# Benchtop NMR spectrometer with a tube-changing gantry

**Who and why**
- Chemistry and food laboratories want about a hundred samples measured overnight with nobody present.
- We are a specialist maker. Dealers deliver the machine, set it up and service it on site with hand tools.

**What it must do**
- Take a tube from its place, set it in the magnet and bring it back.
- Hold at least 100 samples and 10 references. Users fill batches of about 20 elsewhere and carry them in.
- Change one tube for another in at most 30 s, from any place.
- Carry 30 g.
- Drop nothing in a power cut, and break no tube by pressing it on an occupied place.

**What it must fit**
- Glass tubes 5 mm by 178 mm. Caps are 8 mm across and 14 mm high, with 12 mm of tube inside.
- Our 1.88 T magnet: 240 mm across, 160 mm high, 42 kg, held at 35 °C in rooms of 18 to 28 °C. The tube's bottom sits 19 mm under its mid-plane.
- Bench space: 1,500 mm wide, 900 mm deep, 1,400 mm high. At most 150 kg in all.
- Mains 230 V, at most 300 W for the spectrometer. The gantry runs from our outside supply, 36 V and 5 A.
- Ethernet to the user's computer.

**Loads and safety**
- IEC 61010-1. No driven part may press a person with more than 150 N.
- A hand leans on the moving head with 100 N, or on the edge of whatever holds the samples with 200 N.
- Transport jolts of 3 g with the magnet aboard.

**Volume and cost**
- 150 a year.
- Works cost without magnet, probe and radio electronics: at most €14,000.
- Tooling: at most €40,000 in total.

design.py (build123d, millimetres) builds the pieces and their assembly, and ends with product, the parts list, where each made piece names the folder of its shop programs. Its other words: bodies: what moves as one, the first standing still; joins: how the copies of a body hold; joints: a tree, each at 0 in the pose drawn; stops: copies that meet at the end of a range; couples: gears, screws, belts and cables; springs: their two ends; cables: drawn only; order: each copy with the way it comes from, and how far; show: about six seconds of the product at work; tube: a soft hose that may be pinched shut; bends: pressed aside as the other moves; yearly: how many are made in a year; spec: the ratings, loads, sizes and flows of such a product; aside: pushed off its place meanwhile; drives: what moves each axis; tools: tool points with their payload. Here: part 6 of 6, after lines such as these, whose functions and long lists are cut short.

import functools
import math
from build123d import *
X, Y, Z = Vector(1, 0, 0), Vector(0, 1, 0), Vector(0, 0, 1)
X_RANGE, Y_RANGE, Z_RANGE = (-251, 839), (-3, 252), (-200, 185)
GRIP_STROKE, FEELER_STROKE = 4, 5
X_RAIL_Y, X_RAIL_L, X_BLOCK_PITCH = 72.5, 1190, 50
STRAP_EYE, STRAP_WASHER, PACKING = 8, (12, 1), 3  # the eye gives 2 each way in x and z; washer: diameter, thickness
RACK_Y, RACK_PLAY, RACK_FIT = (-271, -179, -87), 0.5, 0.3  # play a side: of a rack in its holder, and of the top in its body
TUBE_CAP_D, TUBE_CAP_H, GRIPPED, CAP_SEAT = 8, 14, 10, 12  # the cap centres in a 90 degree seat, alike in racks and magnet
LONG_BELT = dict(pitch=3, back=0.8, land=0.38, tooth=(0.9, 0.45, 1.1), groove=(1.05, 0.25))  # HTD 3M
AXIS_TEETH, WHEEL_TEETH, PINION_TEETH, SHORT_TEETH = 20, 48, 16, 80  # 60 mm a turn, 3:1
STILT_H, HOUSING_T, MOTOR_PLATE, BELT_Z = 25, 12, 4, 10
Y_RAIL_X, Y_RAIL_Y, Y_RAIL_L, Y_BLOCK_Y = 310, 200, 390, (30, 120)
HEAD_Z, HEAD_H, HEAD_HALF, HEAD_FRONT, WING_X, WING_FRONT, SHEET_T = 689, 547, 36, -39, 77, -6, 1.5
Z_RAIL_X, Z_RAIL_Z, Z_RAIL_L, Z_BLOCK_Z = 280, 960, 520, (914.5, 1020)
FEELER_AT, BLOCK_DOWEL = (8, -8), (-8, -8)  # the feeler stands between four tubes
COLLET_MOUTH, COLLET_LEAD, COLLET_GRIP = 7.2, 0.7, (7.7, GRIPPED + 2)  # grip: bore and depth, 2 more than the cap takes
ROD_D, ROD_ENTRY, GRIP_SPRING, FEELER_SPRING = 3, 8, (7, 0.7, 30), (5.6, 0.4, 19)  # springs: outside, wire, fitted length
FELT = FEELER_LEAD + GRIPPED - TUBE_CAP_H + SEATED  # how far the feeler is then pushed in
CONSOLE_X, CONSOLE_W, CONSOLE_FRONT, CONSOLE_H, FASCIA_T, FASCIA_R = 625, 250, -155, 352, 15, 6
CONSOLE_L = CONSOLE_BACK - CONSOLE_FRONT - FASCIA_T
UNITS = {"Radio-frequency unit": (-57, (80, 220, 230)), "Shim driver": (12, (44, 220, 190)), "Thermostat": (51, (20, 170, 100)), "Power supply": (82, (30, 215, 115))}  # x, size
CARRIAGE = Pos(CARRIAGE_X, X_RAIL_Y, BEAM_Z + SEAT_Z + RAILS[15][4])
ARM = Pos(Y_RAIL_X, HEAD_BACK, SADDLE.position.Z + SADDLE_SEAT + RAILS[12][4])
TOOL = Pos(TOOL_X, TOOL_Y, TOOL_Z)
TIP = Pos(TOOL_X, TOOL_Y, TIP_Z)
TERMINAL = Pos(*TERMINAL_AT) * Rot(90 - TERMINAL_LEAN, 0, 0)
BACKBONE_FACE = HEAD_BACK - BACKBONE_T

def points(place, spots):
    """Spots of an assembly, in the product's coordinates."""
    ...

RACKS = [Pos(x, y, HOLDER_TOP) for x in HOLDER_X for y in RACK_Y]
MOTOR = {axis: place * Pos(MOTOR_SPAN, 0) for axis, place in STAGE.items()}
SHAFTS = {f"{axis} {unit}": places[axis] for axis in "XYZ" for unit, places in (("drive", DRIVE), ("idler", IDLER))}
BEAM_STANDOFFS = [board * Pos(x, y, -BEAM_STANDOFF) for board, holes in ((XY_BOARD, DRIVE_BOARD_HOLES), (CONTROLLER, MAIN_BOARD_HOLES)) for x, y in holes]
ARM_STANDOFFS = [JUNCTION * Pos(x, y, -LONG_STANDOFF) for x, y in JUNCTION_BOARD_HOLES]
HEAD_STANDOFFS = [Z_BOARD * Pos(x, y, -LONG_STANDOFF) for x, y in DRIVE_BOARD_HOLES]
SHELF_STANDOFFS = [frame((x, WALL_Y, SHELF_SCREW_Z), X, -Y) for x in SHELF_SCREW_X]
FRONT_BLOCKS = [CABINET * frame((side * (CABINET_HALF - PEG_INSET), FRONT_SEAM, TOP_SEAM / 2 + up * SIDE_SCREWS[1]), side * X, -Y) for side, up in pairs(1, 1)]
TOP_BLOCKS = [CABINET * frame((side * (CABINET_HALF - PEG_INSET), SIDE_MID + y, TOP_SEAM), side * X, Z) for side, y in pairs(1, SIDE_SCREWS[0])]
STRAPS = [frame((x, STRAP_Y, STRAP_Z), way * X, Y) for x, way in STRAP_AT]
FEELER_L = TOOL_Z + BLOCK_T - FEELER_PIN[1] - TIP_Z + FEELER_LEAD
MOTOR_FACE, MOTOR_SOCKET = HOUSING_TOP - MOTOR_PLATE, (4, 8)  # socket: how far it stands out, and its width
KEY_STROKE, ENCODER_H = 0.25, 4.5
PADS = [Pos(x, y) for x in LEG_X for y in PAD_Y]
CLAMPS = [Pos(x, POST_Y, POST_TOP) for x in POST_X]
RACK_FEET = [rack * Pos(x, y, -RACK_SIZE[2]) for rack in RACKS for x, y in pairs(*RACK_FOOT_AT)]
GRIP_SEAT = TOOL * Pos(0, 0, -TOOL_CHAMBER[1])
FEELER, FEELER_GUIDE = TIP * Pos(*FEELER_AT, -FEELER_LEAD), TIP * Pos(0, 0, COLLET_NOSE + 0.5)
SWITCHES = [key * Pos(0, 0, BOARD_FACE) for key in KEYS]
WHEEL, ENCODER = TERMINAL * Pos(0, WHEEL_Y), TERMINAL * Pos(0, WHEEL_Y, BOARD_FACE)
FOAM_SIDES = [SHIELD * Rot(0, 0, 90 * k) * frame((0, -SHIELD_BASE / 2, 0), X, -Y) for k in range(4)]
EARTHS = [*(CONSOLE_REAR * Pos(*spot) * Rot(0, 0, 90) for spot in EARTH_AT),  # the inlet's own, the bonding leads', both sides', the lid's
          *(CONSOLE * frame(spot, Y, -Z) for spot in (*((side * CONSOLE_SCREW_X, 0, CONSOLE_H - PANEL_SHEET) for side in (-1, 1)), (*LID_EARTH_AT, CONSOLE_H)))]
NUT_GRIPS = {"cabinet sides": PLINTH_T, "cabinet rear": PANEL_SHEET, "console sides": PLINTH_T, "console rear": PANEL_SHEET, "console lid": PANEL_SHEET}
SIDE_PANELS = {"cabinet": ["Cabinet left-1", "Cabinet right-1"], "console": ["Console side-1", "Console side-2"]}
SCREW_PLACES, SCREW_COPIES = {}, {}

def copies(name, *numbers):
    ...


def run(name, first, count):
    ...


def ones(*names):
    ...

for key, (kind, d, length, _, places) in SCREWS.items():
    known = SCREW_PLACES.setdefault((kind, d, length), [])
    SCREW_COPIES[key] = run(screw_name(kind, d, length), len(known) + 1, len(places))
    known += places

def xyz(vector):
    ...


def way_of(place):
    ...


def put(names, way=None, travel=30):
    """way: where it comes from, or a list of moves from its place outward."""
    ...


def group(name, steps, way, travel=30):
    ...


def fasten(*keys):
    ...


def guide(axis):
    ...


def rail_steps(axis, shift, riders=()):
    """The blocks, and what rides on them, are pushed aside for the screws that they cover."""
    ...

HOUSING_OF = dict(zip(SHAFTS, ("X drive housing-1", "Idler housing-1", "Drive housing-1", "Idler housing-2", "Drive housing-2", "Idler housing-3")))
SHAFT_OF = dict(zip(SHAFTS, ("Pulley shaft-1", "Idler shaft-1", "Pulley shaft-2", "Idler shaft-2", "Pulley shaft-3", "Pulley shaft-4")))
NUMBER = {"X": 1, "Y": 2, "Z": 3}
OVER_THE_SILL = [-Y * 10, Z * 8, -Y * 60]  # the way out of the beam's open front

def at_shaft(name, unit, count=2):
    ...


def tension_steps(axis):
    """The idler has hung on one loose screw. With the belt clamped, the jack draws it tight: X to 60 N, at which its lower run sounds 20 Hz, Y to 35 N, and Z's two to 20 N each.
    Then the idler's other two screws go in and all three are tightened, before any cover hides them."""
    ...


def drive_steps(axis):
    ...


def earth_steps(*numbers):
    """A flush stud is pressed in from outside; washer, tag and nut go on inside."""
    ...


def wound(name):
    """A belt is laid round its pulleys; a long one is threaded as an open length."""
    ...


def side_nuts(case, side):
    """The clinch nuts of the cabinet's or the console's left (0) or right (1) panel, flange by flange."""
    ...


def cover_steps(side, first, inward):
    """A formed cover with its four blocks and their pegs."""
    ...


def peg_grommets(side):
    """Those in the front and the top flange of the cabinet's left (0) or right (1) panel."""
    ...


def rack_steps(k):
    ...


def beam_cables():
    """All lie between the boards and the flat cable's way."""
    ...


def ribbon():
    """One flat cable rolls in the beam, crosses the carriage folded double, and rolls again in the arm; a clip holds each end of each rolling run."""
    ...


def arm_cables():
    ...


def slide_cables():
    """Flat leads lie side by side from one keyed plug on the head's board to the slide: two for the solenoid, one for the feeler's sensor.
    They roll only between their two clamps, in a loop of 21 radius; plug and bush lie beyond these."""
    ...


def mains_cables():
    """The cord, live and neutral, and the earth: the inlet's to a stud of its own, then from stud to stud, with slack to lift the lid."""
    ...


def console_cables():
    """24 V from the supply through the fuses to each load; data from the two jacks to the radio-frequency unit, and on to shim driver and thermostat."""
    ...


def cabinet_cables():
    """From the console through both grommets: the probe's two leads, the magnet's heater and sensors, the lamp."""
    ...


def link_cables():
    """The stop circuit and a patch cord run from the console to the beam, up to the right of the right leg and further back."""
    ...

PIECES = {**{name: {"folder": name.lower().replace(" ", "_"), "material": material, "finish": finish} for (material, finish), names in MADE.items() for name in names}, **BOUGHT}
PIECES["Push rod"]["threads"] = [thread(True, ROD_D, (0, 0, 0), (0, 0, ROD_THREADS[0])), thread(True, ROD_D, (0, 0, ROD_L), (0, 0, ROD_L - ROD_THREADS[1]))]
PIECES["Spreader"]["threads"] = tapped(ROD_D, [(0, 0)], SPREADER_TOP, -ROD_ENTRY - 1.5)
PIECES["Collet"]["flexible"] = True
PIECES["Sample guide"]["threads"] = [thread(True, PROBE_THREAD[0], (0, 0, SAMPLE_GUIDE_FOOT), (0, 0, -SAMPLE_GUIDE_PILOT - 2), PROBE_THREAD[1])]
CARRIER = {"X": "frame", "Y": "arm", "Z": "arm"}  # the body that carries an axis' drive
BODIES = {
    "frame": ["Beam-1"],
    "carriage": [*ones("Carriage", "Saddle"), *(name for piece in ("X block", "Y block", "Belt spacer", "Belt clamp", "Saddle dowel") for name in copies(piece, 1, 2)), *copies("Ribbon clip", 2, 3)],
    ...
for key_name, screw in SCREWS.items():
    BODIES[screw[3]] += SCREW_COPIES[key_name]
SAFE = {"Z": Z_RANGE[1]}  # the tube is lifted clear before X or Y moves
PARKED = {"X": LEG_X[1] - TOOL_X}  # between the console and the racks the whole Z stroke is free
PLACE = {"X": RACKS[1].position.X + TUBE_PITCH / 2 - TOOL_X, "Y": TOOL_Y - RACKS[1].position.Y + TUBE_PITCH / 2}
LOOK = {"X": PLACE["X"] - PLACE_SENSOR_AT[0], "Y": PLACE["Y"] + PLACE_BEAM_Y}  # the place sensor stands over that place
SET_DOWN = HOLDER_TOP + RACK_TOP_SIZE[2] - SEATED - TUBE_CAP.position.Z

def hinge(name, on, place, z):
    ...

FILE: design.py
def slides(name, on, moves, at, way, travel, **more):
    return {"name": name, "type": "slide", "on": on, "moves": moves, "at": xyz(at), "axis": xyz(way), "range": list(travel), **more}


product = {
    "name": "Tube-changing gantry on a benchtop NMR spectrometer",
    "yearly": 150,
    "pieces": PIECES,
    "bodies": BODIES,
    "joins": [
        *([f"Clinch nut M4-{4 * k + n + 1}", SIDE_PANELS[key.split()[0]][n // 2], "press"] for k, key in enumerate(NUT_GRIPS) for n in range(4)),
        *([name, f"Peg grommet-{k + 1}", "snap"] for k in range(len(FRONT_BLOCKS + TOP_BLOCKS)) for name in (f"Cover peg-{k + 1}", SIDE_PANELS["cabinet"][k % 4 // 2])),
        *([name, "Shield base-1", "glue"] for name in run("Insulation side", 1, len(FOAM_SIDES))),
        *([f"Network jack-{k}", f"{name}-1", "snap"] for k, name in enumerate(("Connector panel", "Console rear", "Console rear"), 1)),
        *([name, "Cabinet left-1", "press"] for name in run("Clinch nut M3", 1, 4)),
        *([f"Foam tape-{k}", name, "glue"] for k in range(1, 9) for name in (f"Fixing block-{k}", "Cabinet front-1" if k <= 4 else "Cabinet top-1")),
        *([f"Rack foot-{k + 1}", f"Rack floor-{k // 4 + 1}", "glue"] for k in range(len(RACK_FEET))),
        *([top, f"Holder-{k // len(RACK_Y) + 1}", "rests"] for k, top in enumerate(run("Sample rack top", 1, len(RACKS) - 1) + ["Reference rack top-1"])),
        *([f"Buffer-{k}", f"{name}-1", "glue"] for k, name in enumerate(("Left cap", "Right cap", "Backbone", "Arm cap", "Head floor", "Head cap"), 1)),
        *([f"Ribbon clip-{k}", f"{name}-1", "glue"] for k, name in enumerate(("Beam", "Carriage", "Saddle", "Junction board"), 1)),
        *([ring_name, HOUSING_OF[name], "glue"] for name in SHAFTS for ring_name in at_shaft("Bearing outer ring", name)),
        *([ring_name, SHAFT_OF[name], "press"] for name in SHAFTS for ring_name in at_shaft("Bearing inner ring", name)),
        *([f"Saddle dowel-{k}", "Carriage-1", "press"] for k in (1, 2)),
        *([f"Head dowel-{k}", "Backbone-1", "press"] for k in (1, 2)),
        *([f"Retaining clip-{k}", f"Idler shaft-{k}", "snap"] for k in (1, 2)),
        *([f"Key switch-{k}", "Terminal board-1", "solder"] for k in (1, 2)),
        *([f"Key-{k}", f"Key switch button-{k}", "glue"] for k in (1, 2)),
        *([f"Earth stud-{k}", sheet, "press"] for k, sheet in enumerate((*2 * ["Console rear-1"], *copies("Console side", 1, 2), "Console lid-1"), 1)),
        ["Grommet-2", "Console rear-1", "snap"], ["Cable bush-1", "Slide-1", "glue"], ["Cable bush-2", "Head floor-1", "glue"], ["Lead clip-1", "Lead post-1", "glue"], ["Lead clip-2", "Slide-1", "glue"],
        *([f"{a}-1", f"{b}-1", how] for a, b, how in (
            ("Grommet", "Cabinet rear", "snap"), ("Lead grommet", "Spine", "snap"), ("Mains inlet", "Console rear", "snap"),
            ("Insulation floor", "Shield base", "glue"), ("Insulation top", "Shield lid", "glue"),
            ("Status lamp", "Cabinet front", "glue"), ("Feeler guide", "Tool body", "glue"), ("Window", "Head cover", "glue"), ("Display", "Terminal front", "glue"),
            ("Wheel encoder", "Terminal board", "solder"), ("Wheel", "Wheel encoder shaft", "glue"), ("Tool dowel", "Tool block", "press"),
            ("Tube cap", "Sample tube", "press"), ("Cable boot", "Terminal back", "clamp"))),
        ["Mains connector-1", "Mains inlet-1", "press"],  # it is pushed on by hand, and its sprung contacts grip the pins
        ["Brake hub-1", "Pulley shaft-4", "glue"],  # retaining compound, as on the bearings' outer rings; the flat carries the torque
    ],
    "joints": [
        slides("X", "frame", "carriage", CARRIAGE.position, X, X_RANGE, after=SAFE),
        slides("Y", "carriage", "arm", (Y_RAIL_X, X_RAIL_Y, ARM.position.Z), -Y, Y_RANGE, after=SAFE),
        slides("Z", "arm", "slide", (Z_RAIL_X, BACKBONE_FACE, Z_RAIL_Z), Z, Z_RANGE, after=PARKED),
        slides("grip", "slide", "spreader", TOOL.position, -Z, (0, GRIP_STROKE)),
        slides("tube", "slide", "sample", TIP.position, -Z, (GRIPPED - COLLET_GRIP[1], GRIPPED), after={**PARKED, "grip": GRIP_STROKE}, comes_out=True, holds_by=ones("Collet", "Tube cap")),
        slides("feeler", "slide", "feeler", points(TOOL, [FEELER_AT])[0], Z, (0, FEELER_STROKE)),
        *(hinge(name.replace("drive", "shaft"), CARRIER[name[0]], place, STILT_H + HOUSING_T / 2) for name, place in SHAFTS.items()),
        *(hinge(f"{axis} rotor", CARRIER[axis], place, MOTOR_FACE) for axis, place in MOTOR.items()),
        hinge("wheel", "frame", ENCODER, ENCODER_H),
        *(slides(f"key {k}", "frame", f"key {k}", place.position, -way_of(place), (0, KEY_STROKE)) for k, place in enumerate(SWITCHES, 1)),
    ],
    "stops": [
        *({"joint": axis, "at": end, "between": [name, f"Buffer-{k}"]} for k, (axis, end, name) in enumerate(
            zip("XXYYZZ", X_RANGE + Y_RANGE + Z_RANGE, ones("Carriage", "Carriage", "Saddle", "Saddle", "Z block", "Slide")), 1)),
        {"joint": "grip", "at": 0, "between": ones("Spreader", "Tool body")}, {"joint": "grip", "at": GRIP_STROKE, "between": ones("Grip solenoid plunger", "Grip housing")},
        {"joint": "feeler", "at": 0, "between": ones("Feeler pin", "Tool block")}, {"joint": "feeler", "at": FEELER_STROKE, "between": ones("Feeler pin", "Collar")},
    ],
    "bends": [ones("Collet", "Spreader"), ones("Collet", "Tube cap"), ["Z belt-2", "Belt clamp-3"], ["Z belt-1", "Z pulley-2"]],  # the belts are drawn standing still; the couples name their other contacts
    "couples": [couple for axis, k in NUMBER.items() for couple in (
        {"follows": f"{axis} shaft", "drive": axis, "ratio": -360 / (AXIS_TEETH * LONG_BELT["pitch"]), "between": [f"{axis} pulley-1", f"Belt clamp-{k}"], "belt": f"{axis} belt-1"},
        {"follows": f"{axis} idler", "drive": f"{axis} shaft", "between": [f"{axis} pulley-2", f"{axis} pulley-1"], "belt": f"{axis} belt-{1 + (axis == 'Z')}"},
        {"follows": f"{axis} rotor", "drive": f"{axis} shaft", "between": [f"Motor pulley-{k}", f"Wheel pulley-{k}"], "belt": f"Short belt-{k}"})],

    "springs": [
        {"copy": "Grip spring-1", "from": ["slide", xyz(GRIP_SEAT.position)], "to": ["spreader", xyz(GRIP_SEAT.position + Z * GRIP_SPRING[2])]},
        {"copy": "Feeler spring-1", "from": ["feeler", xyz(FEELER.position + Z * FEELER_L)], "to": ["slide", xyz(FEELER.position + Z * (FEELER_L + FEELER_SPRING[2]))]},
    ],
    # Rated force = motor torque x 3 / 9.55 mm x 0.92 for the two belts; peak is at the drive board's current limit, and under the 150 N that IEC 61010-1 lets a machine press with.
    # At 1.5 m/s2, with friction: X moves 6.4 kg with 18 N, Y 5.9 kg with 13 N, Z lifts 1.19 kg with 15.5 N, and its brake holds 42 N.
    # At a friction of 0.3 the warm solenoid's 22 N meet 5.9 N of spring and 9.3 N of the collet's ramp; that spring draws the spreader back against 3.6 N.
    "drives": [
        {"joint": "X", "by": ones("X motor", "X motor shaft"), "rated": 33, "peak": 48, "speed": 500},
        {"joint": "Y", "by": ones("Y motor", "Y motor shaft"), "rated": 16.5, "peak": 29, "speed": 300},
        {"joint": "Z", "by": ones("Z motor", "Z motor shaft"), "rated": 16.5, "peak": 29, "speed": 250, "brake": True},
        {"joint": "grip", "by": ones("Grip solenoid", "Grip solenoid plunger"), "rated": 22, "peak": 22, "speed": 20},
    ],
    "tools": [{"on": "Collet-1", "at": xyz(TIP.position), "payload_kg": 0.03}],
    # Rails
    #   36 V, 5 A: outside supply -> supply socket -> main board, fuse F1. It feeds the logic of both drive boards.
    #   36 V motor rail, 4.5 A: through the main board's soft-start transistor and its relay K1; each NC contact of the stop button opens one of the two.
    #     Without it the Z brake shuts, and the motors brake into 5 ohm. The flat cable takes it through 3 A on four cores, the logic's 36 V through 0.5 A on two.
    #   5 V, 0.5 A and 3.3 V: a converter and a regulator on the main board and on each drive board; the terminal takes 5 V from the main board.
    #   100-240 V, 3 A: fused, switched inlet -> power supply; earth to a stud of its own on the console's rear, and from a second one to the power supply, both sides and the lid.
    #   24 V, 14.6 A: power supply -> fuse block -> radio-frequency unit (7.5 A), shim driver (5 A), thermostat (3 A), fan (1 A); the status lamp hangs on a 0.1 A output of the first.
    # Loads and inputs
    #   X motor (1.7 A, 2.5 A peak) and encoder: bridge A of the beam's drive board, motor lead. X home sensor: its input A, sensor lead.
    #   Y motor (0.9 A, 1.6 A peak), encoder and home sensor: bridge B and input B of that board, by the flat cable and the junction board in the arm.
    #   The head's drive board: both rails and CAN by the flat cable, the junction board and the lead through the spine.
    #   Z motor (0.9 A, 1.6 A peak) and encoder: its bridge A. Z home sensor: its input A. Brake (0.17 A): its brake switch.
    #   Grip solenoid (0.9 A) and feeler sensor: its bridge B and input B, by the flat leads to the slide. Tube sensor and place sensor: an input each, on one plug.
    #   The encoders give the rotors' angles at power-up, so Z has its torque before the brake opens.
    #   Stop button, terminal, accessory bus and Ethernet: plugs of their own on the main board; the first and the last by the two cables from the console.
    #   Magnet heaters (2 A, behind their thermal cut-out) and thermistors: the thermostat, which holds 35 C.
    #   Computer -> Ethernet -> radio-frequency unit, which commands shim driver and thermostat, reads the probe's sample detector, and passes Ethernet on to the gantry.
    #   Z goes down only when the sensors agree with the job: a tube held and the place free, or the reverse. The probe's detector tells that of the magnet, the place sensor of a rack:
    #     it stops over the place just before each descent, and sees a cap, or a rack that is turned round, as 12 too high.
    #   From 15 above a cap's top until the tube is in its hole, Z runs at 30 mm/s and presses with 10 N at most: a crash then gives under 30 N, and the glass buckles at 87.
    "cables": [*beam_cables(), ribbon(), *arm_cables(), *slide_cables(), *mains_cables(), *console_cables(), *cabinet_cables(), *link_cables()],
    "order": [
        put("Brace-1"), put(copies("Leg", 1, 2), -Y), *fasten("brace"), put(copies("Foot", 1, 2), -Z), *fasten("feet"), put(run("Pad", 1, len(PADS)), -Z, 15),
        put(run("Toothed washer", len(EARTHS) + 1, 2), Y, 10), *fasten("bond"),
        put(copies("Clamp plate", 1, 2), Z), *fasten("leg clamps"), put("Left bracket-1", Y), *fasten("left bracket"),
        *group("beam", [
            put("Beam-1"), *group("carriage", [put("Carriage-1"), put(copies("Saddle dowel", 1, 2), Z, 12), put(["Ribbon clip-2", "Belt spacer-1"], -Z, 10), *fasten("x spacer"),
                                               put(guide("X"), -Z, 20), *fasten("x runners")], -Y, 100),
            *rail_steps("X", 120, [*ones("Carriage", "Belt spacer"), "Ribbon clip-2", *copies("Saddle dowel", 1, 2), *SCREW_COPIES["x runners"], *SCREW_COPIES["x spacer"]]),
            *drive_steps("X"), put(run("Beam standoff", 1, len(BEAM_STANDOFFS)), OVER_THE_SILL), put(ones("Drive board", "Main board"), OVER_THE_SILL), put(SCREW_COPIES["beam boards"], [-Y * 25, Z * 8, -Y * 45]),
            put("Wear strip-1", -Y, 60), *fasten("strip"), wound("X belt-1"), put("Belt clamp-1", -Y, 60), put(SCREW_COPIES["X belt"], -Z, 80),
            *group("right cap", [put("Right cap-1"), put("Buffer-2", -X, 10), put("Cable gland-1", X, 12)], X, 35), put(SCREW_COPIES["right cap"][:3], X, 18), *tension_steps("X"),
            put(run("Shelf standoff", 1, len(SHELF_STANDOFFS)), -Y, 10), put("Cable shelf-1", -Y, 50), *fasten("shelf"),
            *group("panel", [put("Connector panel-1"), put(ones("Supply socket", "Bus socket", "Stop socket"), -Y, 15), put(run("Panel nut", 1, 3), Y, 15), put("Network jack-1", Y, 20)], Y, 25), *fasten("panel"),
            put("Ribbon clip-1", Z, 10), put("Beam cover-1", [-X * 10, -Y * 85]), put(SCREW_COPIES["right cap"][3:], X, 18), *fasten("sill"),
            *group("left cap", [put("Left cap-1"), put("Buffer-1", X, 10)], -X, 20), *fasten("left cap")], Z, 40),
        *(step for k in (1, 2) for step in group(f"holder {k}", [put(f"Holder-{k}"), put(run("Hanger", 2 * k - 1, 2), Z), put(SCREW_COPIES["holders"][4 * k - 4:4 * k], -Z),
                                                                  put(run("Clamp plate", 2 * k + 1, 2), Z), put(SCREW_COPIES["hanger clamps"][4 * k - 4:4 * k], Z)], -Z)),
        put(run("Clamp jaw", 1, len(CLAMPS)), -Y, 25), put(run("Clamp jaw", len(CLAMPS) + 1, len(CLAMPS)), Y, 25), *fasten("front jaws", "rear jaws"),
        *group("arm", [
            put("Spine-1"), put("Lead grommet-1", -X, 12), put(guide("Y"), -Z, 20), *rail_steps("Y", 50), *drive_steps("Y"),
            put(run("Long standoff", len(HEAD_STANDOFFS) + 1, len(ARM_STANDOFFS)), -X, 10), put("Junction board-1", -X, 20), *fasten("arm board"), put("Ribbon clip-4", -X, 10),
            *group("saddle", [put("Saddle-1"), put(["Ribbon clip-3", "Belt spacer-2"], Z, 10), *fasten("y spacer"), put("Belt clamp-2", Z, 10)], -Z), *fasten("y runners"),
            wound("Y belt-1"), *fasten("Y belt")], Z), *fasten("saddle"),
        *group("backbone", [put("Backbone-1"), put(copies("Head dowel", 1, 2), -Y, 15), put("Lead duct-1", -Y, 10), *fasten("duct"), put(guide("Z"), -Y, 20), *rail_steps("Z", -50),
                            *drive_steps("Z"), put("Belt hood-1", -Y, 25), *fasten("hood"), put("Buffer-3", Y, 10),
                            *group("head floor", [put("Head floor-1"), put(["Buffer-5", "Cable bush-2", "Tube sensor-1"], Z, 10), *fasten("tube sensor")], -Z, 20), *fasten("head floor")], -Y), *fasten("backbone"), *tension_steps("Y"),
        put("Arm cover-1", Y, 420), *fasten("arm cover"), *group("arm cap", [put("Arm cap-1"), put("Buffer-4", -Y, 10)], Y, 20), *fasten("arm cap"),
        *group("slide", [put("Slide-1"), put(["Cable bush-1", "Lead clip-2"], X, 10), put("Z belt spacer-1", X, 10), put(SCREW_COPIES["z spacer"], -X, 60)], -Y, 60), *fasten("z runners"),
        wound("Z belt-1"), wound("Z belt-2"), put("Belt clamp-3", -Y, 40), *fasten("Z belt"), *tension_steps("Z"),
        *group("lead post", [put("Lead post-1"), put("Lead clip-1", -X, 10)], -Y, 20), *fasten("lead post"),
        *group("slide guide", [put("Slide guide-1"), put("Place sensor-1", Z, 25)], -Z, 50), *fasten("slide guide"), put(run("Long standoff", 1, len(HEAD_STANDOFFS)), -Y, 10), put("Drive board-2", -Y), *fasten("head board"),
        *group("grip drive", [put("Grip housing-1"), put(ones("Grip solenoid", "Grip solenoid plunger"), Z, 65), *fasten("actuator")], -Y, 70), *fasten("grip housing"),
        *group("tool", [
            put("Tool block-1"), put("Tool dowel-1", Z, 12), put("Tool body-1", -Z), *fasten("tool lock"), put("Feeler pin-1", Z, 55), put("Feeler spring-1", -Z), put("Feeler-1", -Z, 12), put("Feeler guide-1", -Z, 20),
            *group("push rod", [put("Push rod-1"), put("Spring nut-1", -Z, 60), put("Spring washer-1", -Z, 60), put("Grip spring-1", -Z, 60)], Z, 80), put("Spreader-1", -Z, 60), put("Collet-1", -Z, 50), *fasten("collet lock"),
            put("Collar-1", Z, 230), *fasten("tool block"), put("Feeler sensor-1", Z, 20), *fasten("collar locks")], -Z, 220), *fasten("collar", "collar rear"),
        *group("head cap", [put("Head cap-1"), put("Buffer-6", -Z, 10)], Z, 20), *fasten("head cap"),
        *group("head cover", [put("Head cover-1"), put("Window-1", Y, 100)], -Y, 110), *fasten("head cover"),
        *group("cabinet", [
            put("Cabinet plinth-1"), put(run("Cabinet foot", 1, 4), -Z, 20), put(run("Pillar", 1, 4), Z), *fasten("pillars"), put(run("Magnet mount", 1, 4), Z), put(run("Snubber", 1, 4), Z),
            *group("cabinet left", [put("Cabinet left-1"), *side_nuts("cabinet", 0), *peg_grommets(0), put(run("Clinch nut M3", 1, 4), X, 5), put("Hatch-1", -X, 10), *fasten("hatch")], Z),
            *group("cabinet right", [put("Cabinet right-1"), *side_nuts("cabinet", 1), *peg_grommets(1)], Z), *fasten("cabinet sides"),
            *group("magnet", [put("Shield base-1"), put("Magnet-1", Z), *fasten("magnet"), put("Shield tube-1", Z, 170), *fasten("shield base"), put("Shield lid-1", Z), *fasten("shield lid"),
                              put("Probe-1", -Z, 180), *fasten("probe"), put("Sample guide-1", Z, 50), put("Insulation floor-1", -Z, 40),
                              *(put(f"Insulation side-{k}", way_of(place)) for k, place in enumerate(FOAM_SIDES, 1))], Z, 250), *fasten("mounts"),
            put(run("Large washer M8", 1, 4), Z), *fasten("snubbers"), put("Insulation top-1", Z, 70),
            *group("cabinet front", [*cover_steps("front", 1, Y), put("Status lamp-1", -Y, 15)], -Y, 40), *group("cabinet top", cover_steps("top", 5, -Z), Z, 50),
            *group("cabinet rear", [put("Cabinet rear-1"), put("Grommet-1", Y, 10)], Y, 20), *fasten("cabinet rear")], -Y, 550),
        *group("console", [
            put("Console plinth-1"), put(run("Cabinet foot", 5, 4), -Z, 20),
            *(step for k in (1, 2) for step in group(f"console side {k}", [put(f"Console side-{k}"), *side_nuts("console", k - 1), *earth_steps(2 + k)], Z)), *fasten("console sides"),
            *group("fascia", [put("Fascia-1"), put("Service hatch-1", -Y, 10), *fasten("service hatch"), put("Stop button-1", -Y, 35), put("Panel nut-5", Y)], -Y, 30),
            put(SCREW_COPIES["fascia"], Y, CONSOLE_L + 15), put(ones(*UNITS), Z, CONSOLE_H), *fasten("units"),
            *group("console rear", [put("Console rear-1"), put(ones("Fan", "Fuse block"), -Y), *fasten("fan", "fuses"), *earth_steps(1, 2), put("Mains inlet-1", Y), put("Grommet-2", Y, 10),
                                    put(copies("Network jack", 2, 3), Y, 20), put("Stop socket-2", -Y, 15), put("Panel nut-4", Y, 15)], Y, 40),
            *fasten("console rear"), *group("console lid", [put("Console lid-1"), *earth_steps(5)], Z), *fasten("console lid")], -Y, 500),
        *(put(run("Large washer M4", len(STRAPS) + 2 * k + 1, 2), Y, 10) for k in range(PACKING)), put(run("Strap", 1, len(STRAPS)), Y, 10), *fasten("straps"),
        put(run("Large washer M4", 1, len(STRAPS)), Y, 10), *fasten("strap eyes"), put("Mains connector-1", Y, 25), put("Mains plug-1", Z),
        *(step for k in range(1, len(RACKS) + 1) for step in rack_steps(k)),
        put("Right bracket-1", -Z, 20), *fasten("right bracket"),
        *group("terminal", [
            put("Terminal back-1"),
            *group("terminal board", [put("Terminal board-1"), *(put([f"Key switch-{k}", f"Key switch button-{k}"], way_of(TERMINAL), 10) for k in (1, 2)),
                                      put(ones("Wheel encoder", "Wheel encoder shaft"), way_of(TERMINAL), 10), put(copies("Key", 1, 2), way_of(TERMINAL), 10)], way_of(TERMINAL), 15),
            *fasten("terminal board"), put("Cable boot-1", way_of(TERMINAL), 10),
            *group("terminal front", [put("Terminal front-1"), put("Display-1", -way_of(TERMINAL), 15)], way_of(TERMINAL), 20), *fasten("terminal shells"),
            put("Wheel-1", way_of(TERMINAL), 12), put("Cradle-1", -way_of(TERMINAL), 10), *fasten("terminal")], -Z, 20), *fasten("cradle"),
        put("Guard-1", -Y, 520), put(copies("Washer M4", 1, 2), -X, 10), put(copies("Washer M4", 3, 4), X, 10), *fasten("guard left", "guard right"),
        put(copies("Lock nut M4", 1, 2), X, 10), put(copies("Lock nut M4", 3, 4), -X, 10),
        {"group": "sample", "steps": [put("Sample tube-1"), put("Tube cap-1", Z, 20)]},
        {**put("@sample", [Z * 160, -Y * 25, -Z * 5, -Y * 200]), "aside": {name: xyz(Z * Z_RANGE[1]) for body in ("slide", "spreader", "feeler") for name in BODIES[body]}},
    ],
    "show": [{"move": move, "seconds": seconds} for move, seconds in (
        (SAFE, 0.9), (LOOK, 1.5), (PLACE, 0.4), ({"Z": SET_DOWN + FELT}, 1.6), ({"Z": SET_DOWN, "feeler": FELT}, 0.2), ({"grip": GRIP_STROKE}, 0.25),
        ({"Z": SET_DOWN + FELT, "feeler": 0, "tube": FELT}, 0.2), ({"Z": SET_DOWN + GRIPPED, "tube": GRIPPED}, 0.3), ({"Z": SET_DOWN + FELT, "tube": FELT}, 0.3),
        ({"Z": SET_DOWN, "feeler": FELT, "tube": 0}, 0.2), ({"grip": 0}, 0.25), ({"Z": SET_DOWN + FELT, "feeler": 0}, 0.2), (SAFE, 1.6), ({"X": 0, "Y": 0}, 1.5), ({"Z": 0}, 0.9))],
    "spec": {"grams": 122000, "size": [None, None, HEAD_Z + HEAD_H], "volts": 230, "watts": 300},
}
